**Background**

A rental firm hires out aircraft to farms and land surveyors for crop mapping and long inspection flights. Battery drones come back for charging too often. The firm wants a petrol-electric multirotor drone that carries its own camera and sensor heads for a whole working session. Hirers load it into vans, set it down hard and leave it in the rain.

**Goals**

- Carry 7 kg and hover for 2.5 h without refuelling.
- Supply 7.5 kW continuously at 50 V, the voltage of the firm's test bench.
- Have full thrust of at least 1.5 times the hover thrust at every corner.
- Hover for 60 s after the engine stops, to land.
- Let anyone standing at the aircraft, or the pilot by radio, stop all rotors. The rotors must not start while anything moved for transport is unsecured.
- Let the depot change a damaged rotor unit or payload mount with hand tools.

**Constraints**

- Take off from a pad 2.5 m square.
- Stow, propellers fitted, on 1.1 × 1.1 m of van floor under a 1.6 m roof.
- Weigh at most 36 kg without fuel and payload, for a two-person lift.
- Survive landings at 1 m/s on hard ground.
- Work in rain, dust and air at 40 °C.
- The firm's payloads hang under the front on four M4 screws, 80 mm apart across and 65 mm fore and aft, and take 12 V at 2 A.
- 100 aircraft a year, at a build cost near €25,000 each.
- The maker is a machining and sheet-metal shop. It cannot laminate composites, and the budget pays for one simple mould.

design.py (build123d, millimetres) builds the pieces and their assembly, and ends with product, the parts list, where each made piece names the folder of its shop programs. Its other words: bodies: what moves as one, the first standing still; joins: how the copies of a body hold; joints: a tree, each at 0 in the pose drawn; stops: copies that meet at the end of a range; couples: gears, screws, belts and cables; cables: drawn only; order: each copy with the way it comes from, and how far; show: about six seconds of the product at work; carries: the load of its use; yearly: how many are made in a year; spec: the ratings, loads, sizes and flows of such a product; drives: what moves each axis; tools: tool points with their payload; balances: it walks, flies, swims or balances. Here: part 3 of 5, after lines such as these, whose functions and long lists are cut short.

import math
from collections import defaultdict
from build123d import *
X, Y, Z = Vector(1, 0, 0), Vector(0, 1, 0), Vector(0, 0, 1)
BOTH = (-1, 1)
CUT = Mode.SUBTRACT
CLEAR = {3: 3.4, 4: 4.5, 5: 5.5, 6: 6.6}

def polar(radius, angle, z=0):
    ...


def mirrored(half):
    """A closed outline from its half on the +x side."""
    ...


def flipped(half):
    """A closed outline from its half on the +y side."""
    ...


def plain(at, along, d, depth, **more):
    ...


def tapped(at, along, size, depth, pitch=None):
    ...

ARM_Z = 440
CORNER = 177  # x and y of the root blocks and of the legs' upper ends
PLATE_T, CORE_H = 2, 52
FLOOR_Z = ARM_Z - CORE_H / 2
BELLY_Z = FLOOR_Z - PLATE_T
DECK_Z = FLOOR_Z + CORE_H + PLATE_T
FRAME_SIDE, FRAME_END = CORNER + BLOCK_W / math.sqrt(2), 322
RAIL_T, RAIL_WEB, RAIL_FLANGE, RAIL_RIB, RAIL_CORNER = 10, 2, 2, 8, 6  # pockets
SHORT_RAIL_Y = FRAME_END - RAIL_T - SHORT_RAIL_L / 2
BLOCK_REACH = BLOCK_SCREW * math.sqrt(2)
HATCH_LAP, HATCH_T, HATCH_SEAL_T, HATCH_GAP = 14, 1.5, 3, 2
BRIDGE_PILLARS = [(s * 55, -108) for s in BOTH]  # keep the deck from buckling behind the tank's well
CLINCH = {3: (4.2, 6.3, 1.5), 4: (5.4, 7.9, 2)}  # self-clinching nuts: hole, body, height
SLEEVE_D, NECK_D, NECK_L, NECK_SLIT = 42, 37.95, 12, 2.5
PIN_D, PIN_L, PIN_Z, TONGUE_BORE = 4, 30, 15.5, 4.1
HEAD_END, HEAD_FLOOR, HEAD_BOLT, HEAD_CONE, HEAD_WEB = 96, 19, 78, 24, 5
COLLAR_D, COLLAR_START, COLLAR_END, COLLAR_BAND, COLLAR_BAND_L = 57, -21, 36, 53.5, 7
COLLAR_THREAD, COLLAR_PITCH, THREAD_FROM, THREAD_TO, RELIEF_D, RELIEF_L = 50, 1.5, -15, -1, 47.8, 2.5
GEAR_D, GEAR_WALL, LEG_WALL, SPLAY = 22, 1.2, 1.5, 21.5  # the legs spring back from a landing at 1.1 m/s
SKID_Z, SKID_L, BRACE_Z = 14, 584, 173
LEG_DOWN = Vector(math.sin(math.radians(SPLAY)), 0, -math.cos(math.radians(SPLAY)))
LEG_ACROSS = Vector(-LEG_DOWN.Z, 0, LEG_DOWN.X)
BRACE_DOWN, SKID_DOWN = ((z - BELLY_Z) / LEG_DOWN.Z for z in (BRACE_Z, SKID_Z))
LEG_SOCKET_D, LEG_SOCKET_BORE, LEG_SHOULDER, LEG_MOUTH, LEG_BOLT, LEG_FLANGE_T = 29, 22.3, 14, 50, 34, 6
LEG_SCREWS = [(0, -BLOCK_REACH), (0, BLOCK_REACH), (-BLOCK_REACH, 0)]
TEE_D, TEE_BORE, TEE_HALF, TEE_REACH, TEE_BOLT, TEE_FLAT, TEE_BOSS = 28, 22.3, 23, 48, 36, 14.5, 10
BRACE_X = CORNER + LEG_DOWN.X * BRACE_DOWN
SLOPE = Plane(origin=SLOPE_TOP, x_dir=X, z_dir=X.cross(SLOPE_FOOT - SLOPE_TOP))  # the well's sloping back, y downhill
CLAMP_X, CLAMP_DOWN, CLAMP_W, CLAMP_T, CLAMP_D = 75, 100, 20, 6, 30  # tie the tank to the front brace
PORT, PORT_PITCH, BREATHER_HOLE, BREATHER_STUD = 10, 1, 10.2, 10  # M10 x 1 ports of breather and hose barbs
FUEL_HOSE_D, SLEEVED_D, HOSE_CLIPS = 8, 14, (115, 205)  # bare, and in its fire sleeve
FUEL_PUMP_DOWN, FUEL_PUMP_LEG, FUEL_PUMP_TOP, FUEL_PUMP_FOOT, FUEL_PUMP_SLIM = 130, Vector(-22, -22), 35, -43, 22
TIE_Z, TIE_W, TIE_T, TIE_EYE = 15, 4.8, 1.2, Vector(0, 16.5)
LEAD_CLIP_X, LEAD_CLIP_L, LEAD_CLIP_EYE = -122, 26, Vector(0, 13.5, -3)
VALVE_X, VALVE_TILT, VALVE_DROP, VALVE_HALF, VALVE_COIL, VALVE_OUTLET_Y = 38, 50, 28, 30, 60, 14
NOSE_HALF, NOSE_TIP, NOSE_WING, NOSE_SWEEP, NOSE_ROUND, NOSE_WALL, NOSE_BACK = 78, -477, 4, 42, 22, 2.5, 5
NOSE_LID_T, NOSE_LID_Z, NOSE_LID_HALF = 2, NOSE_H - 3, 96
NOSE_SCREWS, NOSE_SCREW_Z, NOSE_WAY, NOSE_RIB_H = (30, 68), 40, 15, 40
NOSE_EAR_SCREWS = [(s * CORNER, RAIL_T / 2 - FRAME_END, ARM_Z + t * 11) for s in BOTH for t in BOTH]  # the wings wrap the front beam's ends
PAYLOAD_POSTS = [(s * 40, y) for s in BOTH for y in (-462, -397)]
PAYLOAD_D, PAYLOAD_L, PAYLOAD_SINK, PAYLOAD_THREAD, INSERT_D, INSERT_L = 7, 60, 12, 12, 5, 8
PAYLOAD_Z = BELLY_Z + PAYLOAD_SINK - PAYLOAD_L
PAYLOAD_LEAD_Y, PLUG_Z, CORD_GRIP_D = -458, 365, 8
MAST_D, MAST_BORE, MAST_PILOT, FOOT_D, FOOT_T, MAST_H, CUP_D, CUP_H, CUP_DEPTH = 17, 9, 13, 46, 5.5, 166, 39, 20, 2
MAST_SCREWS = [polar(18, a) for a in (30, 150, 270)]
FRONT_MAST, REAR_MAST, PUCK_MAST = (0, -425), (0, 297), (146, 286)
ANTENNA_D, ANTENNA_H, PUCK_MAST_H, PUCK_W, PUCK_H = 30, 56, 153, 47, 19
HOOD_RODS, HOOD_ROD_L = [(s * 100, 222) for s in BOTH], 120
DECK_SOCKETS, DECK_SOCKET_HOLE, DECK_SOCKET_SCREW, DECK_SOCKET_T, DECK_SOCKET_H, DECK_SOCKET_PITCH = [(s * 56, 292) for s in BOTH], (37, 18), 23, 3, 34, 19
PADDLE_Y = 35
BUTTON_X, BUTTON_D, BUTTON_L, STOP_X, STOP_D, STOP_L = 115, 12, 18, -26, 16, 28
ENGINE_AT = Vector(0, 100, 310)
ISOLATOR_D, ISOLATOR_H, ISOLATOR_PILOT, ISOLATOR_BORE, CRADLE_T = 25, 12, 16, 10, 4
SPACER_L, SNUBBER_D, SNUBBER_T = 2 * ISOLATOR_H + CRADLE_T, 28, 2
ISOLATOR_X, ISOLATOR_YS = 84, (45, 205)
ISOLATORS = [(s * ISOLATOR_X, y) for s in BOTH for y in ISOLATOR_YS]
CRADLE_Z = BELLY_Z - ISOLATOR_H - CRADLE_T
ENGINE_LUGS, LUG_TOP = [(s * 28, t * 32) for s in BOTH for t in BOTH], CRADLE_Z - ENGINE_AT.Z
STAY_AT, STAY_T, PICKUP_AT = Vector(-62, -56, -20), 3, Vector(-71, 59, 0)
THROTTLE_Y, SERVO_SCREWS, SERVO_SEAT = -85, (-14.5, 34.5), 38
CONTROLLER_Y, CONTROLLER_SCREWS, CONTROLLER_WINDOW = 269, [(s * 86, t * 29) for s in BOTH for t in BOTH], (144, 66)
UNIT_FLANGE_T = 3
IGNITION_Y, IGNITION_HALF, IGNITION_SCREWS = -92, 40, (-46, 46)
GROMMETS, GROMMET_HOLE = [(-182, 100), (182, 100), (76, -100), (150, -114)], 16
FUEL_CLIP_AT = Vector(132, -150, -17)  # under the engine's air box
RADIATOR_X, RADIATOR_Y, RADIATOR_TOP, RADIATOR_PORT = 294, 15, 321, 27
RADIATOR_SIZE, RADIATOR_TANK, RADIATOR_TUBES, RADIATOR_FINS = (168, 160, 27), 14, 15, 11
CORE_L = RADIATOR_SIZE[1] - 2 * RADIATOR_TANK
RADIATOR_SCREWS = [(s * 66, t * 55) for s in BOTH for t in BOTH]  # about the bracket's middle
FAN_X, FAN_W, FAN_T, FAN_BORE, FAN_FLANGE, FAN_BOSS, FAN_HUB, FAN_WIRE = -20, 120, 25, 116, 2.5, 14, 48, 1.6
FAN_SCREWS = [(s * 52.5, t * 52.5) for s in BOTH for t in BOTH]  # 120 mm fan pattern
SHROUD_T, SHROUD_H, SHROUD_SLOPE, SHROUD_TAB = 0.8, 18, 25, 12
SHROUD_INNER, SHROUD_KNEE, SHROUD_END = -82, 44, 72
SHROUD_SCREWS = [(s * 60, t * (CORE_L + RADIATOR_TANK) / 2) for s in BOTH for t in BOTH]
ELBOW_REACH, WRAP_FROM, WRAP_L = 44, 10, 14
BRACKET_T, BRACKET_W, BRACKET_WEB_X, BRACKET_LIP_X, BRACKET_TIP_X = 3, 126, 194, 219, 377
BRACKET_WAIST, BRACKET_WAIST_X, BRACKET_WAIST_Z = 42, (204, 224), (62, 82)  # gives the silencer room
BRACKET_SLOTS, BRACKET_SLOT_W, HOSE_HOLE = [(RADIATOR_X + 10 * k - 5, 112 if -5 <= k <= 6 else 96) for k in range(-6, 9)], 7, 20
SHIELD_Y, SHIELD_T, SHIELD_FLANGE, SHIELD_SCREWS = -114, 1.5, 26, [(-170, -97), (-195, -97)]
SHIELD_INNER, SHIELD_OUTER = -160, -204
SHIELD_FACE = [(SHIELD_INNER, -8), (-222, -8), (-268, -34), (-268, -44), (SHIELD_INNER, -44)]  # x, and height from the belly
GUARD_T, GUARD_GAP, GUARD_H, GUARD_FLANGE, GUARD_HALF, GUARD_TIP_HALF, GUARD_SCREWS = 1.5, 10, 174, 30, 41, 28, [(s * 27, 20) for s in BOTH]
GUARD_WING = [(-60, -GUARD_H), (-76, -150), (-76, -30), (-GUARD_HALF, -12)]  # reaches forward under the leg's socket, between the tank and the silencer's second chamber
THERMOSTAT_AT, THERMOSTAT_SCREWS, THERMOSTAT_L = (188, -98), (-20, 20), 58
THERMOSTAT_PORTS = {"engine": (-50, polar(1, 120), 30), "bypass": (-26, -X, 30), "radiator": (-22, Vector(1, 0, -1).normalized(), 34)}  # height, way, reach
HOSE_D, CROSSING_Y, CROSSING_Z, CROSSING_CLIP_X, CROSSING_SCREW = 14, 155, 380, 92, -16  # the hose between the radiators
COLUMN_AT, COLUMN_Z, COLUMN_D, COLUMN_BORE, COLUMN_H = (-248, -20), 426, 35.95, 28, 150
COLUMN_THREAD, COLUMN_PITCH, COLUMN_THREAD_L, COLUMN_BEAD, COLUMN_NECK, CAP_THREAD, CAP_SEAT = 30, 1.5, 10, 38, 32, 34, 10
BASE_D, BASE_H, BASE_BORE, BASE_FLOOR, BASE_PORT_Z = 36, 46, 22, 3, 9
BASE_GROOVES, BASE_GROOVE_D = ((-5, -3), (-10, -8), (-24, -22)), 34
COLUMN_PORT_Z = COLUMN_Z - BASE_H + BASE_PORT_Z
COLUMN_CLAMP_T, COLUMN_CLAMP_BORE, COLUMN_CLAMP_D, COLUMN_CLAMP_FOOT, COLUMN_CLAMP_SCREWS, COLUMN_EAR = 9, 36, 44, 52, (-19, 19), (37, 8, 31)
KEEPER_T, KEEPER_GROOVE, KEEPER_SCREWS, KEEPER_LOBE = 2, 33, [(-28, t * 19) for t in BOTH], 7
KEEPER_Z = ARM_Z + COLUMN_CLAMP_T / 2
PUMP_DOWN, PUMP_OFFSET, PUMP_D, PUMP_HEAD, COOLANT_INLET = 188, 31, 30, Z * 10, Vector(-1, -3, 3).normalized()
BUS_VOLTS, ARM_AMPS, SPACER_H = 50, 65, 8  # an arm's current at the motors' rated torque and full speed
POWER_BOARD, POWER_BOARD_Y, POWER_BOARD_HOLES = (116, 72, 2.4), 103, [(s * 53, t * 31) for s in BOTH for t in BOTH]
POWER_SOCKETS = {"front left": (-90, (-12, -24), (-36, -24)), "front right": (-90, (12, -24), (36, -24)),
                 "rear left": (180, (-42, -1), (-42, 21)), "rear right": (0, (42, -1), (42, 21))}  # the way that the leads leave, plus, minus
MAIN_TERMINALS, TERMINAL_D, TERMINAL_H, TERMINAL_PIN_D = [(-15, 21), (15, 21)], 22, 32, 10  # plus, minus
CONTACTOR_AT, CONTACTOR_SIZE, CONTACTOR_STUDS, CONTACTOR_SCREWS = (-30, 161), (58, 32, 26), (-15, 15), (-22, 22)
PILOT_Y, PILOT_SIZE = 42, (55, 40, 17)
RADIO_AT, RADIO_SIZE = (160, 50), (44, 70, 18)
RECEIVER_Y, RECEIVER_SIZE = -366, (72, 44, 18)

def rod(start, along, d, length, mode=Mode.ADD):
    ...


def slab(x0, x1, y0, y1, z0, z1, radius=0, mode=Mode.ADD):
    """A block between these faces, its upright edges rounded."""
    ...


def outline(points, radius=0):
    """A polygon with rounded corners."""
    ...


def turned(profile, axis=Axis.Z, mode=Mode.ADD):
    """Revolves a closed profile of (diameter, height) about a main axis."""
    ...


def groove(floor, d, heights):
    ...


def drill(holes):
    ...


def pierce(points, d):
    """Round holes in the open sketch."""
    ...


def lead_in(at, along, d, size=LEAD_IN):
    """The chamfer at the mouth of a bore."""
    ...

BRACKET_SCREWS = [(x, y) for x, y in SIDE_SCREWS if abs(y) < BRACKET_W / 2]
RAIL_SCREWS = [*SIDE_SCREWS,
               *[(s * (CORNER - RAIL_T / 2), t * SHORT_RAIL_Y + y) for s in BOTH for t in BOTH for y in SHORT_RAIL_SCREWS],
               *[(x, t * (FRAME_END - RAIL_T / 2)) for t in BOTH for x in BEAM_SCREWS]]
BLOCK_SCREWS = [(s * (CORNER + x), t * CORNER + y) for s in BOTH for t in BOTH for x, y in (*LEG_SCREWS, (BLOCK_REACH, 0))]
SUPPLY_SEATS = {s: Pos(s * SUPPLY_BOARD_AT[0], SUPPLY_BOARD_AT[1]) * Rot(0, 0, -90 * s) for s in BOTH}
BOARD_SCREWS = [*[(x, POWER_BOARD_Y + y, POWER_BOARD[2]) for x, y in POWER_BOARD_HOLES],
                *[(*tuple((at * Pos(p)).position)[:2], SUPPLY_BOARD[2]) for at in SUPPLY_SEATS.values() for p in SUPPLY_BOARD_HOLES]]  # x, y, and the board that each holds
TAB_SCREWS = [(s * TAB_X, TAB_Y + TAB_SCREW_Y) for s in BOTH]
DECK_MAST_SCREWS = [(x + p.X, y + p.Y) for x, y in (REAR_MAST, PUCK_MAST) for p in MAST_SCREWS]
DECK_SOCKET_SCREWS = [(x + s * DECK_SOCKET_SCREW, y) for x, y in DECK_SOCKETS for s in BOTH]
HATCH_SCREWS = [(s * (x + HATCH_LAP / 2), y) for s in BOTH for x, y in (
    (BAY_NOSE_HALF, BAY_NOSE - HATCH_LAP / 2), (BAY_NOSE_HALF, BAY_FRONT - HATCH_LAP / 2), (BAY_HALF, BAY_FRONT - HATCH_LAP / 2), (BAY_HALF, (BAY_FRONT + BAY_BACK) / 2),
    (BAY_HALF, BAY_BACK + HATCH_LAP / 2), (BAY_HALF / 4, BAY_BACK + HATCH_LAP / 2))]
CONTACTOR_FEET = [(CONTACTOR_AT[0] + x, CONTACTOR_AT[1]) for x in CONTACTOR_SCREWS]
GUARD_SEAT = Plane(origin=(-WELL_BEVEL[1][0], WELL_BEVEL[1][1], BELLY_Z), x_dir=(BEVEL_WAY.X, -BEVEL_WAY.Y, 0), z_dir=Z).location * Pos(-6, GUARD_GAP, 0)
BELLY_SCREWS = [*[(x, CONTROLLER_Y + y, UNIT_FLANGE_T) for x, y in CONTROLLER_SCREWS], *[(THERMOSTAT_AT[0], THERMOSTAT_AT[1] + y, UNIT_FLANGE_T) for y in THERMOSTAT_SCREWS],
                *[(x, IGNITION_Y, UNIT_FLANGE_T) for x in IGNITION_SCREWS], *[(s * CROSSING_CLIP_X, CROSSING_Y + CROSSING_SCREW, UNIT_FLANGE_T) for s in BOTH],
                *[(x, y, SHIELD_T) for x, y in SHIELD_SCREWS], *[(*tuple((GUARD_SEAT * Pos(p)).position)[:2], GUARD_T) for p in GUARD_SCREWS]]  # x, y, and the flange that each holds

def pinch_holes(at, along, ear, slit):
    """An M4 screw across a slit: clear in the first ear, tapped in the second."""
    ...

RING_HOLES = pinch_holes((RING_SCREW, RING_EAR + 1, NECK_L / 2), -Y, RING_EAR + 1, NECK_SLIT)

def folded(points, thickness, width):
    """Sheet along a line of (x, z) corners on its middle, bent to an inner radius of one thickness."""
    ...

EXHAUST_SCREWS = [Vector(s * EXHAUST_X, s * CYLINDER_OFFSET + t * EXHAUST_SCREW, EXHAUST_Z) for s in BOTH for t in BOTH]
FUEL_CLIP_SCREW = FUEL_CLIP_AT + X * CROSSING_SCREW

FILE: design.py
def make_isolator():
    """One of a pair, as its bolt squeezes it from 13; the lower one bears the engine in compression"""
    pilot = CRADLE_T / 2
    with BuildPart() as bush:
        turned([(ISOLATOR_BORE, -pilot), (ISOLATOR_PILOT, -pilot), (ISOLATOR_PILOT, 0), (ISOLATOR_D, 0), (ISOLATOR_D, ISOLATOR_H - 3), (ISOLATOR_D - 3, ISOLATOR_H), (ISOLATOR_BORE, ISOLATOR_H)])
    return bush.part


def make_isolator_sleeve():
    with BuildPart() as sleeve:
        turned([(6.4, 0), (ISOLATOR_BORE, 0), (ISOLATOR_BORE, SPACER_L), (6.4, SPACER_L)])
    return sleeve.part


def make_snubbing_washer():
    """Wider than the cradle's hole: it still holds the engine if the rubber is gone"""
    with BuildPart() as washer:
        turned([(6.4, 0), (SNUBBER_D, 0), (SNUBBER_D, SNUBBER_T), (6.4, SNUBBER_T)])
    return washer.part


def make_generator_controller():
    """Hangs under the frame, fins down."""
    with BuildPart() as case:
        slab(-80, 80, -41, 41, -30, 0, 4)
        with BuildSketch(Plane.XY.offset(-30)):
            with GridLocations(10, 0, 15, 1):
                Rectangle(2.5, 78)
        extrude(amount=-15)
        slab(-92, 92, -36, 36, -UNIT_FLANGE_T, 0, 4)
        drill([plain((x, y, 0), -Z, CLEAR[4], UNIT_FLANGE_T) for x, y in CONTROLLER_SCREWS])
    return case.part


def make_ignition_box():
    with BuildPart() as case:
        slab(-IGNITION_HALF, IGNITION_HALF, -24, 20, -22, 0, 4)
        slab(IGNITION_SCREWS[0] - 6, IGNITION_SCREWS[1] + 6, -6, 6, -UNIT_FLANGE_T, 0, 3)
        drill([plain((x, 0, 0), -Z, CLEAR[4], UNIT_FLANGE_T) for x in IGNITION_SCREWS])
    return case.part


def make_heat_shield():
    """Keeps the silencer's heat off the hoses behind it."""
    t, inner, outer, top = SHIELD_T, SHIELD_INNER, SHIELD_OUTER, SHIELD_FACE[0][1]
    with BuildPart() as shield:
        with Locations(Location(((inner + outer) / 2, 0, 0), (0, 0, 90))):
            add(folded([(t / 2, top), (t / 2, -t / 2), (SHIELD_FLANGE, -t / 2)], t, inner - outer))
        extrude(Plane.XZ * outline(SHIELD_FACE), t, dir=Y)
        drill([plain((x, y - SHIELD_Y, 0), -Z, CLEAR[4], t) for x, y in SHIELD_SCREWS])
    return shield.part


GUARD_FACE = [(GUARD_HALF, -2 * GUARD_T), (GUARD_HALF, -70), (GUARD_TIP_HALF, -GUARD_H), *GUARD_WING, (-GUARD_HALF, -2 * GUARD_T)]


def make_tank_guard():
    """A bright screen between the silencer and the fuel tank, with air on both sides"""
    t = GUARD_T
    with BuildPart() as guard:
        with Locations(Rot(0, 0, 90)):
            add(folded([(t / 2, -4 * t), (t / 2, -t / 2), (GUARD_FLANGE, -t / 2)], t, 2 * GUARD_HALF))
        extrude(Plane.XZ * outline(GUARD_FACE), t, dir=Y)
        drill([plain((x, y, 0), -Z, CLEAR[4], t) for x, y in GUARD_SCREWS])
    return guard.part


# ================================================================ cooling
def guard_openings():
    with BuildSketch() as openings:
        for x, length in BRACKET_SLOTS:
            with Locations((x, 0)):
                SlotOverall(length, BRACKET_SLOT_W, rotation=90)
        with Locations(*[(RADIATOR_X + x, y) for x, y in RADIATOR_SCREWS]):
            Circle(CLEAR[3] / 2)
        with Locations(*BRACKET_SCREWS[2:]):
            Circle(3.5)  # for the driver
    return openings.sketch

def make_radiator_bracket():
    """Hangs from a side rail; its slotted leg is the radiator's guard."""
    t, rise = BRACKET_T, BELLY_Z - RADIATOR_TOP
    web = BRACKET_WEB_X + t / 2
    with BuildPart() as bracket:
        add(folded([(BRACKET_TIP_X, t / 2), (web, t / 2), (web, rise - t / 2), (BRACKET_LIP_X, rise - t / 2)], t, BRACKET_W))
        extrude(guard_openings(), t, dir=Z, mode=CUT)
        (x0, x1), (z0, z1) = BRACKET_WAIST_X, BRACKET_WAIST_Z
        for s in BOTH:
            waist, edge = s * BRACKET_WAIST, s * BRACKET_W / 2
            extrude(outline([(x1, edge), (x0, waist), (BRACKET_WEB_X, waist), (BRACKET_WEB_X, edge)]), z0, dir=Z, mode=CUT)
            extrude(Plane.YZ.offset(BRACKET_WEB_X) * outline([(waist, z0), (edge, z1), (edge, z0)]), t, dir=X, mode=CUT)
        rod((BRACKET_WEB_X, -COLUMN_AT[1], COLUMN_PORT_Z - RADIATOR_TOP), X, HOSE_HOLE, t, CUT)
        drill([plain((x, y, rise), -Z, CLEAR[3], t) for x, y in BRACKET_SCREWS[2:]])
    return bracket.part


def radiator(side):
    """End tanks front and rear, and flat tubes between them with one in ten of their louvred fins"""
    width, length, height = RADIATOR_SIZE
    with BuildPart() as core:
        slab(-width / 2, width / 2, RADIATOR_Y - length / 2, RADIATOR_Y + length / 2, -height, 0, 4)
        fillet(core.edges().group_by(Axis.Z)[0], 2)
        for x, y in RADIATOR_SCREWS:
            rod((x, y, 0), -Z, 3, 7, CUT)
        for x, y in SHROUD_SCREWS:
            rod((x, RADIATOR_Y + y, -height), Z, 3, 7, CUT)
        for t in BOTH:
            rod((side * RADIATOR_PORT, RADIATOR_Y + t * length / 2, -height / 2), -t * Y, PORT, 9, CUT)
        with BuildPart(mode=CUT):  # the air's ways, which leave a lug round each screw
            with BuildSketch():
                with Locations((0, RADIATOR_Y)), GridLocations(10, CORE_L / RADIATOR_FINS, RADIATOR_TUBES + 1, RADIATOR_FINS):
                    Rectangle(8, CORE_L / RADIATOR_FINS - 0.4)
            extrude(amount=-height)
            for x, y in RADIATOR_SCREWS:
                slab(0.9 * x, math.copysign(width / 2, x), y - 5, y + 5, -8, 0, mode=CUT)
    return core.part


def make_left_radiator():
    return radiator(-1)


def make_right_radiator():
    return radiator(1)


SHROUD_START, SHROUD_RISE = SHROUD_INNER + 2 * SHROUD_T, math.tan(math.radians(SHROUD_SLOPE))
SHROUD_SETBACK = 1.5 * SHROUD_T * math.tan(math.radians(SHROUD_SLOPE / 2))
# The lower edge of the end walls beside the slope: x, and height over the floor's underside
SHROUD_CHEEK = [(SHROUD_KNEE, 2 * SHROUD_T), (SHROUD_KNEE + 2 * SHROUD_T / SHROUD_RISE, 2 * SHROUD_T), (SHROUD_END, (SHROUD_END - SHROUD_KNEE) * SHROUD_RISE)]


def shroud_openings():
    with BuildSketch() as openings:
        with Locations((FAN_X, 0)):
            Circle(FAN_BORE / 2)
            with Locations(*FAN_SCREWS):
                Circle(CLEAR[4] / 2)
    return openings.sketch


def make_fan_shroud():
    """A bright tray that spreads the fan's air over the whole core; its two tabs lie on the radiator's end tanks, and +x points outward."""
    t, corner = SHROUD_T, SHROUD_KNEE + SHROUD_SETBACK
    floor, wall = t / 2 - SHROUD_H, (CORE_L + t) / 2
    with BuildPart() as shroud:
        with Locations(Location(((SHROUD_START + SHROUD_END) / 2, 0, 0), (0, 0, 90))):
            add(folded(mirrored([(CORE_L / 2 + SHROUD_TAB, -t / 2), (wall, -t / 2), (wall, floor)]), t, SHROUD_END - SHROUD_START))
        extrude(Plane.XZ * Pos(0, -SHROUD_H) * outline([(SHROUD_KNEE, 0), *SHROUD_CHEEK, (SHROUD_END, 0)]), CORE_L, both=True, mode=CUT)
        add(folded([(SHROUD_INNER + t / 2, 0), (SHROUD_INNER + t / 2, floor), (corner, floor), (corner + (SHROUD_H - t) / SHROUD_RISE, -t / 2)], t, CORE_L - 2 * t))
        extrude(Plane.XY.offset(-SHROUD_H) * shroud_openings(), t, dir=Z, mode=CUT)
        drill([plain((x, y, 0), -Z, CLEAR[3], t) for x, y in SHROUD_SCREWS])
    return shroud.part


def make_fan_frame():
    """Two flanges, barrel and corner bosses; the motor hangs from four struts in the outlet at z = 0, and a wire guard covers the inlet."""
    with BuildPart() as frame:
        for z in (-FAN_FLANGE, -FAN_T):
            slab(-FAN_W / 2, FAN_W / 2, -FAN_W / 2, FAN_W / 2, z, z + FAN_FLANGE, FAN_BOSS / 2)
        with BuildSketch():
            Circle(FAN_BORE / 2 + 1.5)
            with Locations(*FAN_SCREWS):
                Circle(FAN_BOSS / 2)
            for angle in (45, 135):
                Rectangle(2 * Vector(FAN_SCREWS[0]).length, 2, rotation=angle)
        extrude(amount=-FAN_T)
        rod((0, 0, 0), -Z, FAN_BORE, FAN_T, CUT)
        with BuildSketch():
            Circle(FAN_HUB / 2)
            for angle in (0, 90):
                Rectangle(FAN_BORE + 1, 4, rotation=angle)
        extrude(amount=-3)
        rod((0, 0, -3), -Z, 10, 7)
        with BuildSketch(Plane.XY.offset(-FAN_T)):
            for radius in range(FAN_BORE // 2 - 2, 10, -8):
                Circle(radius + FAN_WIRE / 2)
                Circle(radius - FAN_WIRE / 2, mode=CUT)
            for angle in (45, 135):
                Rectangle(2 * Vector(FAN_SCREWS[0]).length, FAN_WIRE, rotation=angle)
            with Locations(*FAN_SCREWS):
                Circle(4)
        extrude(amount=-FAN_WIRE)
        drill([plain((x, y, 0), -Z, CLEAR[4], FAN_T + FAN_WIRE) for x, y in FAN_SCREWS])
    return frame.part


def fan_wheel():
    """Turning anticlockwise, it blows upward."""
    tip = FAN_BORE / 2 - 1
    with BuildPart() as wheel:
        for k in range(7):
            with Locations(Rot(0, 0, 360 * k / 7) * Pos((tip + FAN_HUB / 4) / 2, 0, -13.5) * Rot(-36, 0, 0)):
                Box(tip - FAN_HUB / 4, 30, 1.5)
        Cylinder(tip, 2 * FAN_T, mode=Mode.INTERSECT)
        turned([(10.1, -3.1), (FAN_HUB, -3.1), (FAN_HUB, 1 - FAN_T), (0, 1 - FAN_T), (0, -10.1), (10.1, -10.1)])
    return wheel.part


def make_left_fan():
    return fan_wheel()


def make_right_fan():
    return fan_wheel()


def make_hose_elbow():
    """Its stud points to -z and its barb to +x."""
    with BuildPart() as elbow:
        turned([(0, -7), (PORT, -7), (PORT, 0), (20, 0), (20, 6), (16, 8), (16, ELBOW_REACH + 7), (10, ELBOW_REACH + 10), (0, ELBOW_REACH + 10)])
        rod((0, 0, ELBOW_REACH), X, 13, 22)
        rod((12, 0, ELBOW_REACH), X, 17, 6)
        for s in BOTH:  # ears of the two spring clips
            slab(13, 17, 6, 13, ELBOW_REACH + 3 * s - 0.6, ELBOW_REACH + 3 * s + 0.6)
            slab(4 * s - 0.6, 4 * s + 0.6, 7, 15, 1, 5)
        rod((0, 0, -7), Z, 7, ELBOW_REACH + 11, CUT)
        rod((0, 0, ELBOW_REACH), X, 6.8, 22, CUT)
    return elbow.part


def make_hose_barb():
    with BuildPart() as barb:
        turned([(7, -7), (PORT, -7), (PORT, 0), (15, 0), (15, 6), (11, 6), (11, 20), (7, 20)])
    return barb.part


def make_hose_wrap():
    """Guards the hose from the thermostat against chafing."""
    with BuildPart() as wrap:
        turned([(HOSE_D, 0), (HOSE_D + 3, 0), (HOSE_D + 3, WRAP_L), (HOSE_D, WRAP_L)])
    return wrap.part


def make_thermostat():
    """Its wax element lies in the flow from the engine, and turns it from the bypass to the radiators."""
    with BuildPart() as housing:
        slab(-15, 15, -26, 26, -UNIT_FLANGE_T, 0, 4)
        rod((0, 0, 0), -Z, 28, THERMOSTAT_L)
        for port, (z, way, reach) in THERMOSTAT_PORTS.items():
            rod(Z * z, way, 16 if port == "radiator" else 11, reach)
        drill([plain((0, y, 0), -Z, CLEAR[4], UNIT_FLANGE_T) for y in THERMOSTAT_SCREWS])
    return housing.part


def make_crossing_clip():
    """Two hang from the belly and hold the hose between the radiators clear of the engine; a third holds the fuel hose under the air box"""
    drop = CROSSING_Z - BELLY_Z
    with BuildPart() as clip:
        slab(-5, 5, CROSSING_SCREW - 5, 2, -UNIT_FLANGE_T, 0)
        slab(-5, 5, -2, 2, drop, 0)
        rod((-5, 0, drop), X, HOSE_D + 4, 10)
        rod((-5, 0, drop), X, HOSE_D, 10, CUT)
        drill([plain((0, CROSSING_SCREW, 0), -Z, CLEAR[4], UNIT_FLANGE_T)])
    return clip.part


def make_coolant_pump():
    """A canned pump along z with a band clip round the leg; the hoses leave at its two ends."""
    with BuildPart() as can:
        turned([(0, -62), (PUMP_D - 6, -62), (PUMP_D, -58), (PUMP_D, -36), (PUMP_D - 3, -36), (PUMP_D - 3, 22), (PUMP_D - 8, 26), (0, 26)])
        rod((0, 0, -35), Z, PUMP_D, 4)  # tie round the can
        rod((0, PUMP_OFFSET, -8), Z, GEAR_D + 5, 16)
        slab(-6, 6, 0, PUMP_OFFSET, -8, 8)
        rod((0, PUMP_OFFSET, -8), Z, GEAR_D, 16, CUT)
        rod((0, 0, -50), X, 11, 28)
        rod(PUMP_HEAD, COOLANT_INLET, 11, 28)
    return can.part


COLUMN_OUTSIDE = [(COLUMN_D, 0), (COLUMN_D, 92), (COLUMN_BEAD, 93), (COLUMN_BEAD, 97), (COLUMN_NECK, 122), (COLUMN_NECK, 126), (COLUMN_BEAD, 132), (COLUMN_BEAD, COLUMN_H - CAP_SEAT),
                  (COLUMN_NECK - 0.4, COLUMN_H - CAP_SEAT), (COLUMN_NECK - 0.4, COLUMN_H - CAP_SEAT + 3), (CAP_THREAD, COLUMN_H - CAP_SEAT + 3), (CAP_THREAD, COLUMN_H - 1), (CAP_THREAD - 2, COLUMN_H)]
COLUMN_INSIDE = [(COLUMN_THREAD, 0), (COLUMN_THREAD, COLUMN_THREAD_L), (COLUMN_THREAD + 0.6, COLUMN_THREAD_L), (COLUMN_THREAD + 0.6, COLUMN_THREAD_L + 4), (COLUMN_BORE, COLUMN_THREAD_L + 4), (COLUMN_BORE, COLUMN_H)]
BASE_OUTSIDE = [(COLUMN_THREAD - 2, COLUMN_THREAD_L), (COLUMN_THREAD, COLUMN_THREAD_L - 1), (COLUMN_THREAD, 3), (COLUMN_THREAD - 2.4, 3), (COLUMN_THREAD - 2.4, 0), (BASE_D, 0), (BASE_D, -BASE_H)]
BASE_PORTS = {"bypass": X, "radiator": polar(1, 240), "pump": Y}
BASE_HOLES = [tapped(way * BASE_D / 2 + Z * (BASE_PORT_Z - BASE_H), -way, PORT, 13, PORT_PITCH) for way in BASE_PORTS.values()]
COLUMN_REACH = -COLUMN_AT[0] - FRAME_SIDE
COLUMN_CLAMP_HOLES = [*[tapped((COLUMN_REACH, y, COLUMN_CLAMP_T / 2), -X, 4, 10) for y in COLUMN_CLAMP_SCREWS],
                      *pinch_holes((-COLUMN_EAR[1], COLUMN_EAR[2], COLUMN_CLAMP_T / 2), X, COLUMN_EAR[1], NECK_SLIT),
                      *[tapped((x, y, COLUMN_CLAMP_T), -Z, 6, COLUMN_CLAMP_T + 2) for x, y in KEEPER_SCREWS]]
COLUMN_GROOVE = (KEEPER_Z - COLUMN_Z - 0.3, KEEPER_Z - COLUMN_Z + KEEPER_T + 0.3)


def make_filler_column():
    """The coolant's header tank."""
    with BuildPart() as column:
        turned([*COLUMN_OUTSIDE, *COLUMN_INSIDE[::-1]])
        groove(KEEPER_GROOVE, COLUMN_D, COLUMN_GROOVE)
    return column.part


def make_column_base():
    with BuildPart() as base:
        turned([*BASE_OUTSIDE, (0, -BASE_H), (0, BASE_FLOOR - BASE_H), (BASE_BORE, BASE_FLOOR - BASE_H), (BASE_BORE, COLUMN_THREAD_L)])
        for heights in BASE_GROOVES:
            groove(BASE_GROOVE_D, BASE_D, heights)
        drill(BASE_HOLES)
    return base.part


def column_clamp_plan():
    tip, half, _ = COLUMN_EAR
    wide, waist, end = COLUMN_CLAMP_FOOT / 2, COLUMN_CLAMP_D / 2, KEEPER_SCREWS[0][0] - KEEPER_LOBE
    flank = [(COLUMN_REACH, wide), (waist, wide), (half + 6, waist), (half, waist), (half, tip), (-half, tip), (-half, waist), (-half - 6, waist), (-waist, wide), (end, wide)]
    with BuildSketch() as plan:
        add(outline([*flank, *[(x, -y) for x, y in reversed(flank) if abs(x) > half]]))
        fillet(plan.vertices().group_by(Axis.X)[0], KEEPER_LOBE)
        fillet([v for v in plan.vertices() if abs(abs(v.Y) - waist) < 0.01], 3.2)
    return plan.sketch


def make_column_clamp():
    with BuildPart() as clamp:
        extrude(column_clamp_plan(), COLUMN_CLAMP_T)
        rod((0, 0, 0), Z, COLUMN_CLAMP_BORE, COLUMN_CLAMP_T, CUT)
        lead_in((0, 0, COLUMN_CLAMP_T), -Z, COLUMN_CLAMP_BORE)
        slab(-NECK_SLIT / 2, NECK_SLIT / 2, 0, COLUMN_EAR[0], 0, COLUMN_CLAMP_T, mode=CUT)
        drill(COLUMN_CLAMP_HOLES)
    return clamp.part


def make_column_keeper():
    """Lies in the column's groove and sets its height."""
    x, y = KEEPER_SCREWS[1]
    with BuildPart() as keeper:
        with BuildSketch():
            add(outline(flipped([(-10, y - 3), (x + KEEPER_LOBE, y + KEEPER_LOBE), (x - KEEPER_LOBE, y + KEEPER_LOBE)]), 3))
            pierce([(0, 0)], KEEPER_GROOVE + 0.6)
            pierce(KEEPER_SCREWS, CLEAR[6])
        extrude(amount=KEEPER_T)
    return keeper.part


def make_pressure_cap():
    with BuildPart() as cap:
        turned([(CAP_THREAD, 0), (47, 0), (51, 3), (51, 11), (44, 15), (0, 16), (0, CAP_SEAT), (CAP_THREAD, CAP_SEAT)])
        with BuildSketch():
            with PolarLocations(33.5, 6):
                Circle(10)
        extrude(amount=16, mode=CUT)
        rod(polar(26, -90, 6), Y, 2.5, 5, CUT)  # the relief valve's vent
    return cap.part


# ================================================================ standard parts
SCREWS = {"Cap screw": "ISO4762", "Button screw": "ISO7380", "Countersunk screw": "ISO10642"}
HEADS = {"Cap screw": {3: (5.5, 3), 4: (7, 4), 5: (8.5, 5), 6: (10, 6)}, "Button screw": {3: (5.7, 1.65), 4: (7.6, 2.2), 5: (9.5, 2.75), 6: (10.5, 3.3)}, "Countersunk screw": {4: (8.96, 2.48)}}
KEYS = {3: 2, 4: 2.5, 5: 3, 6: 4}  # of button and countersunk heads; a cap head takes the next size


def make_screw(kind, d, length):
    head, high = HEADS[kind][d]
    top, tip = 0 if kind == "Countersunk screw" else high, [(0, -length), (0.77 * d, -length), (d, 0.12 * d - length)]
    shape = {"Cap screw": [(d, 0), (head, 0), (head, 0.9 * high), (0.9 * head, high)],
             "Button screw": [(d, 0), (head, 0), (head, 0.15 * high), (0.9 * head, 0.4 * high), (0.55 * head, high)],
             "Countersunk screw": [(d, -high), (head, 0)]}[kind]
    with BuildPart() as screw:
        turned([*tip, *shape, (0, top)])
        with BuildSketch(Plane.XY.offset(top)):
            RegularPolygon(KEYS.get(d + (kind == "Cap screw"), 5) / 2, 6, major_radius=False)
        extrude(amount=-0.55 * high, mode=CUT)
    return screw.part


def make_tapping_screw():
    with BuildPart() as screw:
        turned([(0, -13), (0.8, -13), (4.2, -9.6), (4.2, 0), (8, 0), (8, 2), (5.2, 3.5), (0, 3.5)])
    return screw.part


def make_nut(d, across, high, collar=0):
    with BuildPart() as nut:
        with BuildSketch():
            RegularPolygon(across / 2, 6, major_radius=False)
        extrude(amount=high)
        if collar:
            turned([(0, high), (0.94 * across, high), (0.8 * across, high + collar), (0, high + collar)])
        rod((0, 0, 0), Z, d, high + collar, CUT)
    return nut.part


def make_wing_nut():
    with BuildPart() as nut:
        turned([(0, 0), (12, 0), (9.6, 7.8), (0, 7.8)])
        extrude(Plane.XZ * outline(mirrored([(4, 2.8), (11.5, 7.2), (15, 13.8), (10.2, 15.6), (4, 7.6)])), 1.2, both=True)
        rod((0, 0, 0), Z, 6, 8, CUT)
    return nut.part


def make_hinge_pin():
    """A coiled pin, 4.3 when free, which springs out against the fork's holes."""
    with BuildPart() as pin:
        rod((0, 0, 0), Z, PIN_D + 0.04, PIN_L)
        chamfer(pin.edges().filter_by(GeomType.CIRCLE), 0.3)
        rod((0, 0, 0), Z, 2, PIN_L, CUT)
    return pin.part


def make_hood_rod():
    with BuildPart() as stud:
        rod((0, 0, 0), -Z, 6, HOOD_ROD_L)
    return stud.part


def make_board_standoff():
    with BuildPart() as standoff:
        turned([(3, 0), (4.2, 0), (4.2, SPACER_H + PLATE_T), (3, SPACER_H + PLATE_T)])
    return standoff.part


def make_insert(d, outside, length):
    with BuildPart() as insert:
        turned([(d, 0), (outside, 0), (outside, -length), (d, -length)])
    return insert.part


def make_clinch_nut(d):
    shank, body, high = CLINCH[d]
    with BuildPart() as nut:
        turned([(d, -0.9), (shank, -0.9), (shank, 0), (body, 0), (body, high), (d, high)])
    return nut.part


# ================================================================ where each copy sits, and the order of assembly
# Every screw, stud and post that has no lock nut is set with medium threadlocker; the coolant's threads are made up with sealant.
# The motor mounts' pinch screws are tightened to 1 N m.
places, bodies = defaultdict(list), defaultdict(list, frame=[])
standard, joins, joints, couples, stops, drives, cables = {}, [], [], [], [], [], []


def seat(origin, z=Z, x=None):
    return Plane(origin=origin, x_dir=x or (X if abs(z.X) < 0.01 else Z if abs(z.Z) < 0.01 else Y), z_dir=z).location


def spot(frame, *point):
    return (frame * Pos(*point)).position


def put(piece, at=Location(), body="frame"):
    places[piece].append(at)
    bodies[body].append(f"{piece}-{len(places[piece])}")
    return bodies[body][-1]


def step(copies, way=Z, travel=80):
    return {"put": [copies] if isinstance(copies, str) else list(copies), "from": tuple(way), "travel": travel}


def by_way(plain_step, *moves):
    """The same step with further straight moves, from its place outward."""
    return {"put": plain_step["put"], "path": [tuple(Vector(plain_step["from"]) * plain_step["travel"]), *map(tuple, moves)]}


def group(name, steps, way=Z, travel=120):
    return [{"group": name, "steps": steps}, step(f"@{name}", way, travel)]


def screws(kind, d, length, spots, along, body="frame"):
    """The step that drives a screw from each spot."""
    standard[piece := f"{kind} M{d}x{length}"] = {"bought": f"{SCREWS[kind]} M{d}x{length}"}
    return step([put(piece, seat(p, -along), body) for p in spots], -along, length + 2)


def bolts(d, length, grip, spots, along, body="frame", kind="Cap screw"):
    """The steps that pass screws through a grip and run lock nuts on."""
    standard[nut := f"Lock nut M{d}"] = {"bought": f"ISO10511 M{d}"}
    return [screws(kind, d, length, spots, along, body), step([put(nut, seat(Vector(p) + along * grip, along), body) for p in spots], along, length - grip + 2)]


def join(a, b, kind):
    joins.append([a, b, kind])


def clinch(d, spots, way, sheet):
    """The step that presses nuts into a sheet; their bodies stand toward way."""
    standard[piece := f"Clinch nut M{d}"] = {"bought": f"CLINCH M{d}"}
    nuts = [put(piece, seat(p, way)) for p in spots]
    for nut in nuts:
        join(nut, sheet, "press")
    return step(nuts, way, 10)


def level(points, z):
    return [Vector(x, y, z) for x, y, *_ in points]


def spin(name, on, at, axis, by, rated, peak, rpm):
    joints.append({"name": name, "type": "hinge", "on": on, "moves": name, "at": tuple(at), "axis": tuple(axis)})
    drives.append({"joint": name, "by": by, "rated": rated, "peak": peak, "speed": 6 * rpm})


def centre_frame():
    steps = [step(belly := put("Bottom plate", Pos(0, 0, BELLY_Z)))]
    spacers = [put("Board standoff", Pos(p)) for p in level(BOARD_SCREWS, BELLY_Z)]
    grommets = [put("Frame grommet", Pos(x, y, BELLY_Z)) for x, y in GROMMETS]
    for copy in (*spacers, *grommets):
        join(copy, belly, "press")  # the grommets are buttoned in by their lips
    steps += [step(spacers, -Z, 20), step(grommets, -Z, 20), clinch(4, level(BELLY_SCREWS, FLOOR_Z), Z, belly), step(put("Tank liner", Pos(0, 0, FLOOR_Z)))]
    steps.append(step([put("Root block", Pos(polar(CORNER * math.sqrt(2), a, ARM_Z)) * Rot(0, 0, a)) for a, *_ in ARMS.values()]))
    steps.append(step(put("Left rail", seat((-FRAME_SIDE, 0, ARM_Z), X, Y))))
    steps += group("right wall", [step(put("Right rail", seat((FRAME_SIDE, 0, ARM_Z), -X, -Y))),
                                  step(put("Paddle antenna", Pos(FRAME_SIDE, PADDLE_Y, ARM_Z)), X, 30),
                                  step(put("Thin nut M8", seat((FRAME_SIDE - RAIL_WEB, PADDLE_Y, ARM_Z), -X)), -X, 20)])
    steps.append(step([put("Short rail", seat((s * CORNER, t * SHORT_RAIL_Y, ARM_Z), -s * X, -s * Y)) for s in BOTH for t in BOTH]))
    steps += group("rear wall", [step(put("Rear beam", seat((0, FRAME_END, ARM_Z), -Y, X))),
                                 step([put(piece, seat((x, FRAME_END, ARM_Z), Y)) for piece, x in (("Push button", BUTTON_X), ("Stop button", STOP_X))], Y, 40),
                                 step([put(f"Thin nut M{d}", seat((x, FRAME_END - RAIL_WEB, ARM_Z), -Y)) for d, x in ((BUTTON_D, BUTTON_X), (STOP_D, STOP_X))], -Y, 40)])
    steps += group("nose", nose(), -Y, 60)
    steps.append(screws("Button screw", 3, 8, level([p for p in RAIL_SCREWS if p not in BRACKET_SCREWS], BELLY_Z), Z))
    steps.append(screws("Button screw", 4, 10, level([(s * (CORNER + BLOCK_REACH), t * CORNER) for s in BOTH for t in BOTH], BELLY_Z), Z))
    return steps


def mast_screws(x, y, z):
    """Each comes in from the side, under the mast's head."""
    return [by_way(screws("Cap screw", 3, 10, [p + (x, y, z + FOOT_T)], -Z), p, Z * MAST_H) for p in MAST_SCREWS]


def antenna_on(x, y, z):
    stem, head = put("Antenna mast", Pos(x, y, z)), put("Helical antenna", Pos(x, y, z + MAST_H - CUP_DEPTH))
    join(head, stem, "glue")  # mast and antenna are changed as one
    return [step(stem), *mast_screws(x, y, z), step(head)]


def nose():
    floor, lid_z = Pos(0, 0, BELLY_Z), BELLY_Z + NOSE_LID_Z
    halves = [put("Left nose", floor), put("Right nose", floor)]
    receiver = put("Positioning receiver", Pos(0, RECEIVER_Y, BELLY_Z + NOSE_WALL))
    join(*halves, "glue")
    join(receiver, halves[1], "glue")  # on peelable foam tape
    inserts = [put("Threaded insert", seat((x, y, BELLY_Z + PAYLOAD_SINK), -Z)) for x, y in PAYLOAD_POSTS]
    for insert, (x, _) in zip(inserts, PAYLOAD_POSTS):
        join(insert, halves[x > 0], "press")  # knurled and melted in
    fixings = [put("Tapping screw", seat((s * x, RAIL_WEB - FRAME_END, BELLY_Z + NOSE_SCREW_Z), Y)) for s in BOTH for x in NOSE_SCREWS]
    lid, grip = put("Nose lid", Pos(0, 0, lid_z)), put("Cord grip", Pos(0, PAYLOAD_LEAD_Y, BELLY_Z))
    return [step(put("Front beam", seat((0, -FRAME_END, ARM_Z), Y, -X))), step(halves[0], -Y), step(grip, X, 20), step(halves[1], X, 200), step(fixings, Y, 25), step(receiver),
            *[screws("Button screw", 3, 10, [(x + s * NOSE_WALL, y, z) for x, y, z in NOSE_EAR_SCREWS if s * x > 0], -s * X) for s in BOTH],
            *group("nose lid", [step(lid), clinch(3, [p + (*FRONT_MAST, lid_z) for p in MAST_SCREWS], -Z, lid), *antenna_on(*FRONT_MAST, lid_z + NOSE_LID_T)]),
            step([put("Tapping screw", Pos(x, y, lid_z + NOSE_LID_T)) for x, y in PAYLOAD_POSTS], Z, 20), step(inserts, -Z, 30),
            step([put("Payload post", Pos(x, y, BELLY_Z + PAYLOAD_SINK)) for x, y in PAYLOAD_POSTS], -Z, 30),
            screws("Cap screw", 4, 10, level(PAYLOAD_POSTS, PAYLOAD_Z), Z)]


def gear_corner(s, t):
    """Frame of one leg: its origin under the root block, +x outward."""
    return Pos(s * CORNER, t * CORNER, BELLY_Z) * Rot(0, 0, 90 - 90 * s)


LEFT_LEG_UP = Vector(LEG_DOWN.X, 0, -LEG_DOWN.Z)
COOLANT_PUMP_SEAT = seat(Vector(-CORNER, CORNER - PUMP_OFFSET, BELLY_Z) - LEFT_LEG_UP * PUMP_DOWN, LEFT_LEG_UP, Y.cross(LEFT_LEG_UP))
FUEL_PUMP_SEAT = seat(Vector(CORNER, -CORNER, BELLY_Z) + LEG_DOWN * FUEL_PUMP_DOWN, -LEG_DOWN, LEG_ACROSS) * Pos(-FUEL_PUMP_LEG)
VALVE_SEAT = Pos(VALVE_X, -CORNER, BRACE_Z) * Rot(VALVE_TILT, 0, 0)
FUEL_CLIP_SEAT = Pos(ENGINE_AT + FUEL_CLIP_AT) * Rot(0, 0, -90)


def gear_side(s):
    down, across = Vector(s * LEG_DOWN.X, 0, LEG_DOWN.Z), Vector(s * LEG_ACROSS.X, 0, LEG_ACROSS.Z)
    steps = [step(put("Skid", seat(Vector(s * CORNER, 0, BELLY_Z) + down * SKID_DOWN, -down, Y)))]
    for t in BOTH:
        corner = gear_corner(s, t)
        top, foot = corner.position, corner.position + down * SKID_DOWN
        steps.append(step(put("Skid tee", corner * Pos(LEG_DOWN * SKID_DOWN)), t * Y, 150))
        steps.append(step(leg := put("Leg", seat(top, across, down)), -down, 60))
        steps += bolts(4, 35, 2 * TEE_FLAT, [foot - down * up + across * TEE_FLAT for up in (0, TEE_BOLT)], -across, kind="Button screw")
        steps.append(step(knee_tee := put("Brace tee", corner * Pos(LEG_DOWN * BRACE_DOWN)), -down, 290))
        if t == -s:
            steps.append(step(can := put("Fuel pump", FUEL_PUMP_SEAT) if s > 0 else put("Coolant pump", COOLANT_PUMP_SEAT), -down, 270))
            join(can, leg, "clamp")
            if s > 0:
                steps.append(step(tie := put("Cable tie", FUEL_PUMP_SEAT * Pos(0, 0, TIE_Z)), -down, 30))
                join(tie, can, "clamp")
        steps.append(step(socket := put("Leg socket", corner), -down, 60))
        for a, b in ((leg, socket), (leg, knee_tee), (f"Brace-{1 + (t > 0)}", knee_tee)):
            join(a, b, "glue")  # bonded with epoxy as well as bolted, so that the brace shares the leg's bending
        steps += bolts(4, 35, LEG_SOCKET_D, [top + down * LEG_BOLT + t * Y * LEG_SOCKET_D / 2], -t * Y, kind="Button screw")
    return steps


def landing_gear():
    steps = gear_side(-1)
    braces = [put("Brace", Pos(0, t * CORNER, BRACE_Z)) for t in BOTH]
    lead_clip, hose_clips = put("Lead clip", Pos(LEAD_CLIP_X, -CORNER, BRACE_Z)), [put("Hose clip", VALVE_SEAT * Pos(x - VALVE_X, 0, 0)) for x in HOSE_CLIPS]
    valve, clamps = put("Fuel valve", VALVE_SEAT), [put("Tank clamp", seat((s * CLAMP_X, -CORNER, BRACE_Z), SLOPE.z_dir, X)) for s in BOTH]
    for clip in (lead_clip, valve, *hose_clips):
        join(clip, braces[0], "clamp")
    steps += [step(braces, X, 60), *[step(copy, X, 400) for copy in (lead_clip, clamps[0], valve, clamps[1], *hose_clips)]]
    steps += group("right gear", gear_side(1), X, 60)
    for t in BOTH:
        steps += bolts(4, 35, 2 * TEE_FLAT, [(s * (BRACE_X - x), t * (CORNER + TEE_FLAT), BRACE_Z) for s in BOTH for x in (0, TEE_BOLT)], -t * Y, kind="Button screw")
    steps = group("landing gear", steps, -Z, 200)
    for k in BOTH:
        steps.append(by_way(screws("Cap screw", 4, 16, [spot(gear_corner(k, t), x, y, -LEG_FLANGE_T) for t in BOTH for x, y in LEG_SCREWS[:2]], Z), k * X * 200))
        steps.append(by_way(screws("Cap screw", 4, 16, [spot(gear_corner(s, k), *LEG_SCREWS[2], -LEG_FLANGE_T) for s in BOTH], Z), k * Y * 350))
    return steps


def generator_set():
    at, carb = Pos(ENGINE_AT), Pos(ENGINE_AT + Y * THROTTLE_Y)
    unit = [put("Engine", at), put("Generator winding", at), put("Generator rotor", at, "crankshaft"), put("Throttle valve", carb, "throttle")]
    servo = [put("Servo case", carb), put("Servo output", carb, "throttle")]
    join(servo[1], unit[3], "press")  # splined
    spin("crankshaft", "frame", ENGINE_AT, Y, unit[1:3], 9.5, 11, 8400)  # the pistons drive it; the generator starts it and then loads it
    joints.append({"name": "throttle", "type": "hinge", "on": "frame", "moves": "throttle", "at": tuple(carb.position), "axis": tuple(Z), "range": [0, 75]})
    drives.append({"joint": "throttle", "by": servo, "rated": 0.6, "peak": 1.0, "speed": 600})
    washer_z = BELLY_Z - SPACER_L - SNUBBER_T
    cradle = [step(put("Engine cradle", Pos(0, 0, CRADLE_Z))),
              *[step([put("Isolator", seat(p, way)) for p in level(ISOLATORS, z)], way, 10) for z, way in ((CRADLE_Z + CRADLE_T, Z), (CRADLE_Z, -Z))],
              step([put("Isolator sleeve", Pos(p)) for p in level(ISOLATORS, BELLY_Z - SPACER_L)], Z, 30)]
    steps = [step(unit), step(servo), screws("Cap screw", 3, 10, [spot(carb, x, 0, SERVO_SEAT + 2.5) for x in SERVO_SCREWS], -Z),
             step(put("Crossing clip", FUEL_CLIP_SEAT), -Z, 20), screws("Button screw", 4, 8, [ENGINE_AT + FUEL_CLIP_SCREW - Z * UNIT_FLANGE_T], Z),
             *group("cradle", cradle), screws("Cap screw", 6, 12, [spot(at, x, y, LUG_TOP + CRADLE_T) for x, y in ENGINE_LUGS], -Z)]
    return [step([put("Deck pillar", Pos(x, y, FLOOR_Z)) for x, y in (*ISOLATORS, *BRIDGE_PILLARS)], Z, 30), screws("Button screw", 6, 12, level(BRIDGE_PILLARS, BELLY_Z), Z),
            *group("generator set", steps, -Z, 100),
            *[by_way(step([put("Snubbing washer", Pos(s * ISOLATOR_X, y, washer_z)) for y in ISOLATOR_YS], -Z, 8), s * X * 180) for s in BOTH],
            screws("Cap screw", 6, 40, level(ISOLATORS, washer_z), Z)]

def silencer():
    return [by_way(step(put("Silencer", Pos(ENGINE_AT)), -Z, 12), -Z * 30, Y * 14, -Z * 330),
            screws("Cap screw", 5, 12, [*[ENGINE_AT + p - Z * 4 for p in EXHAUST_SCREWS], ENGINE_AT + STAY_AT - Z * STAY_T], Z) | {"travel": 280}]


def belly_units():
    units = [put("Generator controller", Pos(0, CONTROLLER_Y, BELLY_Z)), put("Ignition box", Pos(0, IGNITION_Y, BELLY_Z)), put("Thermostat", Pos(*THERMOSTAT_AT, BELLY_Z))]
    units += [put("Heat shield", Pos(0, SHIELD_Y, BELLY_Z)), put("Tank guard", GUARD_SEAT), *[put("Crossing clip", Pos(s * CROSSING_CLIP_X, CROSSING_Y, BELLY_Z)) for s in BOTH]]
    return [step(units, -Z, 30), screws("Button screw", 4, 8, [(x, y, BELLY_Z - t) for x, y, t in BELLY_SCREWS], Z),
            step(put("Contactor", Pos(*CONTACTOR_AT, FLOOR_Z))), screws("Button screw", 4, 8, level(CONTACTOR_FEET, BELLY_Z), Z)]


def elbow_seat(s, t):
    """Each elbow points inward and up, toward its hose's other end."""
    rise = {(-1, -1): 52, (1, -1): 15, (-1, 1): 16, (1, 1): 16}[s, t]  # the left front one turns its hose well clear of the silencer
    barb = polar(1, rise)
    return seat((s * (RADIATOR_X + RADIATOR_PORT), RADIATOR_Y + t * RADIATOR_SIZE[1] / 2, RADIATOR_TOP - RADIATOR_SIZE[2] / 2), t * Y, Vector(-s * barb.X, 0, barb.Y))


def from_elbow(s, t, lead_out):
    """The first two corners of the hose on this elbow."""
    return [spot(elbow_seat(s, t), 22 + x, 0, ELBOW_REACH) for x in (0, lead_out)]


def thermostat_port(port, lead_out=0):
    z, way, reach = THERMOSTAT_PORTS[port]
    return Vector(*THERMOSTAT_AT, BELLY_Z + z) + way * (reach + lead_out)


HOT_HOSE = [*from_elbow(1, -1, 43), thermostat_port("radiator")]


def shroud_seat(s):
    return Pos(s * RADIATOR_X, RADIATOR_Y, RADIATOR_TOP - RADIATOR_SIZE[2]) * Rot(0, 0, 90 - 90 * s)


def fan_seat(s):
    return shroud_seat(s) * Pos(FAN_X, 0, -SHROUD_H)


def cooling():
    steps = [*[by_way(step(put("Radiator bracket", Pos(0, 0, RADIATOR_TOP) * Rot(0, 0, 90 - 90 * s)), -Z, 35), s * X * 250) for s in BOTH],
             screws("Button screw", 3, 10, level(BRACKET_SCREWS, BELLY_Z - BRACKET_T), Z)]
    for s, side in zip(BOTH, ("Left", "Right")):
        at, name = Pos(s * RADIATOR_X, 0, RADIATOR_TOP), f"{side.lower()} fan"
        fan = [put("Fan frame", fan_seat(s)), put(f"{side} fan", fan_seat(s), name)]
        spin(name, "frame", fan_seat(s).position, Z, fan, 0.06, 0.08, 8500)
        blower = [step(put("Fan shroud", shroud_seat(s))), step(fan, -Z, 20),
                  *bolts(4, 35, FAN_WIRE + FAN_T + SHROUD_T, [spot(fan_seat(s), x, y, -FAN_T - FAN_WIRE) for x, y in FAN_SCREWS], Z, kind="Button screw")]
        cooler = [step(put(f"{side} radiator", at)), *[step(put("Hose elbow", elbow_seat(s, t)), t * Y, 20) for t in BOTH], *group(f"{side.lower()} blower", blower, -Z, 30),
                  screws("Button screw", 3, 6, [spot(shroud_seat(s), x, y, -SHROUD_T) for x, y in SHROUD_SCREWS], Z)]
        steps += [*group(f"{side.lower()} cooler", cooler, s * X, 250), screws("Cap screw", 3, 8, [spot(at, x, y, BRACKET_T) for x, y in RADIATOR_SCREWS], -Z)]
    way = (HOT_HOSE[1] - HOT_HOSE[2]).normalized()
    steps.append(step(put("Hose wrap", Plane(origin=HOT_HOSE[2] + way * WRAP_FROM, z_dir=way).location), -Y, 20))
    foot, clip = Pos(*COLUMN_AT, COLUMN_Z), Pos(*COLUMN_AT, ARM_Z - COLUMN_CLAMP_T / 2)
    column, clamp = put("Filler column", foot), put("Column clamp", clip)
    join(clamp, column, "clamp")
    ports = [step(put("Hose barb", seat(spot(foot, *(way * BASE_D / 2 + Z * (BASE_PORT_Z - BASE_H))), way)), way, 20) for way in BASE_PORTS.values()]
    steps += group("filler", [step(column), step(clamp, -Z, 30), step(put("Column keeper", Pos(*COLUMN_AT, KEEPER_Z)), -X, 30),
                              screws("Button screw", 6, 12, [spot(clip, x, y, COLUMN_CLAMP_T + KEEPER_T) for x, y in KEEPER_SCREWS], -Z),
                              screws("Cap screw", 4, 16, [spot(clip, *COLUMN_CLAMP_HOLES[2]["at"])], X),
                              step(put("Column base", foot), -Z, 30), *ports,
                              step(put("Pressure cap", foot * Pos(0, 0, COLUMN_H - CAP_SEAT)))], -X, 60)
    steps.append(by_way(screws("Button screw", 4, 10, [(RAIL_WEB - FRAME_SIDE, COLUMN_AT[1] + y, ARM_Z) for y in COLUMN_CLAMP_SCREWS], -X), X * 10, Z * 160))
    return steps


BOARD_Z = FLOOR_Z + SPACER_H


def on_power_board(x, y):
    return Vector(x, POWER_BOARD_Y + y, BOARD_Z + POWER_BOARD[2])


def socket_seats(name):
    """An arm's plus and minus socket."""
    angle, *poles = POWER_SOCKETS[name]
    return [Pos(on_power_board(*p)) * Rot(0, 0, angle) for p in poles]


def electronics():
    board = put("Power board", Pos(0, POWER_BOARD_Y, BOARD_Z))
    posts = [*[put("Power socket", at) for name in POWER_SOCKETS for at in socket_seats(name)], *[put("Main terminal", Pos(on_power_board(*p))) for p in MAIN_TERMINALS]]
    boxes = [put("Flight controller", Pos(0, PILOT_Y, FLOOR_Z)), put("Data radio", Pos(*RADIO_AT, FLOOR_Z))]
    for post in posts:
        join(post, board, "solder")
    for box in boxes:
        join(box, "Bottom plate-1", "glue")  # on peelable damping tape
    return [step(boxes), step([put("Supply board", Pos(0, 0, BOARD_Z) * at) for at in SUPPLY_SEATS.values()]), *group("power board", [step(board), step(posts)]),
            screws("Button screw", 3, 8, [(x, y, BOARD_Z + t) for x, y, t in BOARD_SCREWS], -Z)]


def deck():
    plate, under = put("Top plate", Pos(0, 0, DECK_Z - PLATE_T)), DECK_Z - PLATE_T
    stem, puck = put("Puck mast", Pos(*PUCK_MAST, DECK_Z)), put("Compass puck", Pos(*PUCK_MAST, DECK_Z + PUCK_MAST_H))
    pad = put("Tank pad", Pos(0, 0, DECK_Z))
    join(puck, stem, "glue")
    join(pad, plate, "glue")
    steps = [step(plate), clinch(4, level([*TAB_SCREWS, *HATCH_SCREWS], under), -Z, plate), clinch(3, level(DECK_MAST_SCREWS, under), -Z, plate), step(pad),
             *antenna_on(*REAR_MAST, DECK_Z), step(stem), *mast_screws(*PUCK_MAST, DECK_Z), step(puck),
             step([put("Deck socket", Pos(p)) for p in level(DECK_SOCKETS, DECK_Z)], Z, 200), *bolts(3, 10, DECK_SOCKET_T + PLATE_T, level(DECK_SOCKET_SCREWS, DECK_Z + DECK_SOCKET_T), -Z),
             step([put("Hood rod", Pos(x, y, under - 8 + HOOD_ROD_L)) for x, y in HOOD_RODS], Z, 30),
             step([put("Nut M6", Pos(x, y, DECK_Z)) for x, y in HOOD_RODS], Z, HOOD_ROD_L), step([put("Nut M6", seat((x, y, under), -Z)) for x, y in HOOD_RODS], -Z, 20)]
    return [*group("deck", steps), screws("Button screw", 3, 8, level(RAIL_SCREWS, DECK_Z), -Z),
            screws("Button screw", 4, 10, level([*BLOCK_SCREWS, *BRIDGE_PILLARS, *ISOLATORS], DECK_Z), -Z)]


def hatch():
    lid, gasket = put("Deck hatch", Pos(0, 0, DECK_Z + HATCH_GAP)), put("Hatch gasket", Pos(0, 0, DECK_Z))
    join(gasket, "Top plate-1", "glue")
    return [step(gasket), step(lid), screws("Button screw", 4, 8, level(HATCH_SCREWS, DECK_Z + HATCH_GAP + HATCH_T), -Z)]


# direction of the arm, sense of its upper rotor seen from above, and where the upper and lower blades point
ARMS = {"front left": (-135, 1, -50, -102), "front right": (-45, -1, -138, -72), "rear left": (135, -1, -141, -71), "rear right": (45, 1, -37, -118)}
COLLAR_TRAVEL = HEAD_BOLT - HEADS["Button screw"][5][0] / 2 - COLLAR_END  # the head of a screw keeps it on the arm
UNLOCKED = 360 * COLLAR_TRAVEL / COLLAR_PITCH
PARK_ASIDE = (3, 15)  # for folding, the blades lie along their arm; the upper ones a little beside it, to pass the tank in front and the stub behind
parked, senses, propeller_steps = {}, {}, []


def clamp_ring(name, start, neck, body):
    """A ring over the slit neck that begins at start, and the step that tightens it. Its ears point to the aircraft's side."""
    angle = ARMS[name][0]
    out, ears = polar(1, angle), polar(1, -angle)
    axis = ears.cross(Z)
    at = seat(out * (start + NECK_L * (axis.dot(out) < 0)) + Z * ARM_Z, axis, ears)
    join(ring := put("Clamp ring", at, body), neck, "clamp")
    return ring, screws("Cap screw", 4, 16, [spot(at, *RING_HOLES[0]["at"])], -Z, body)
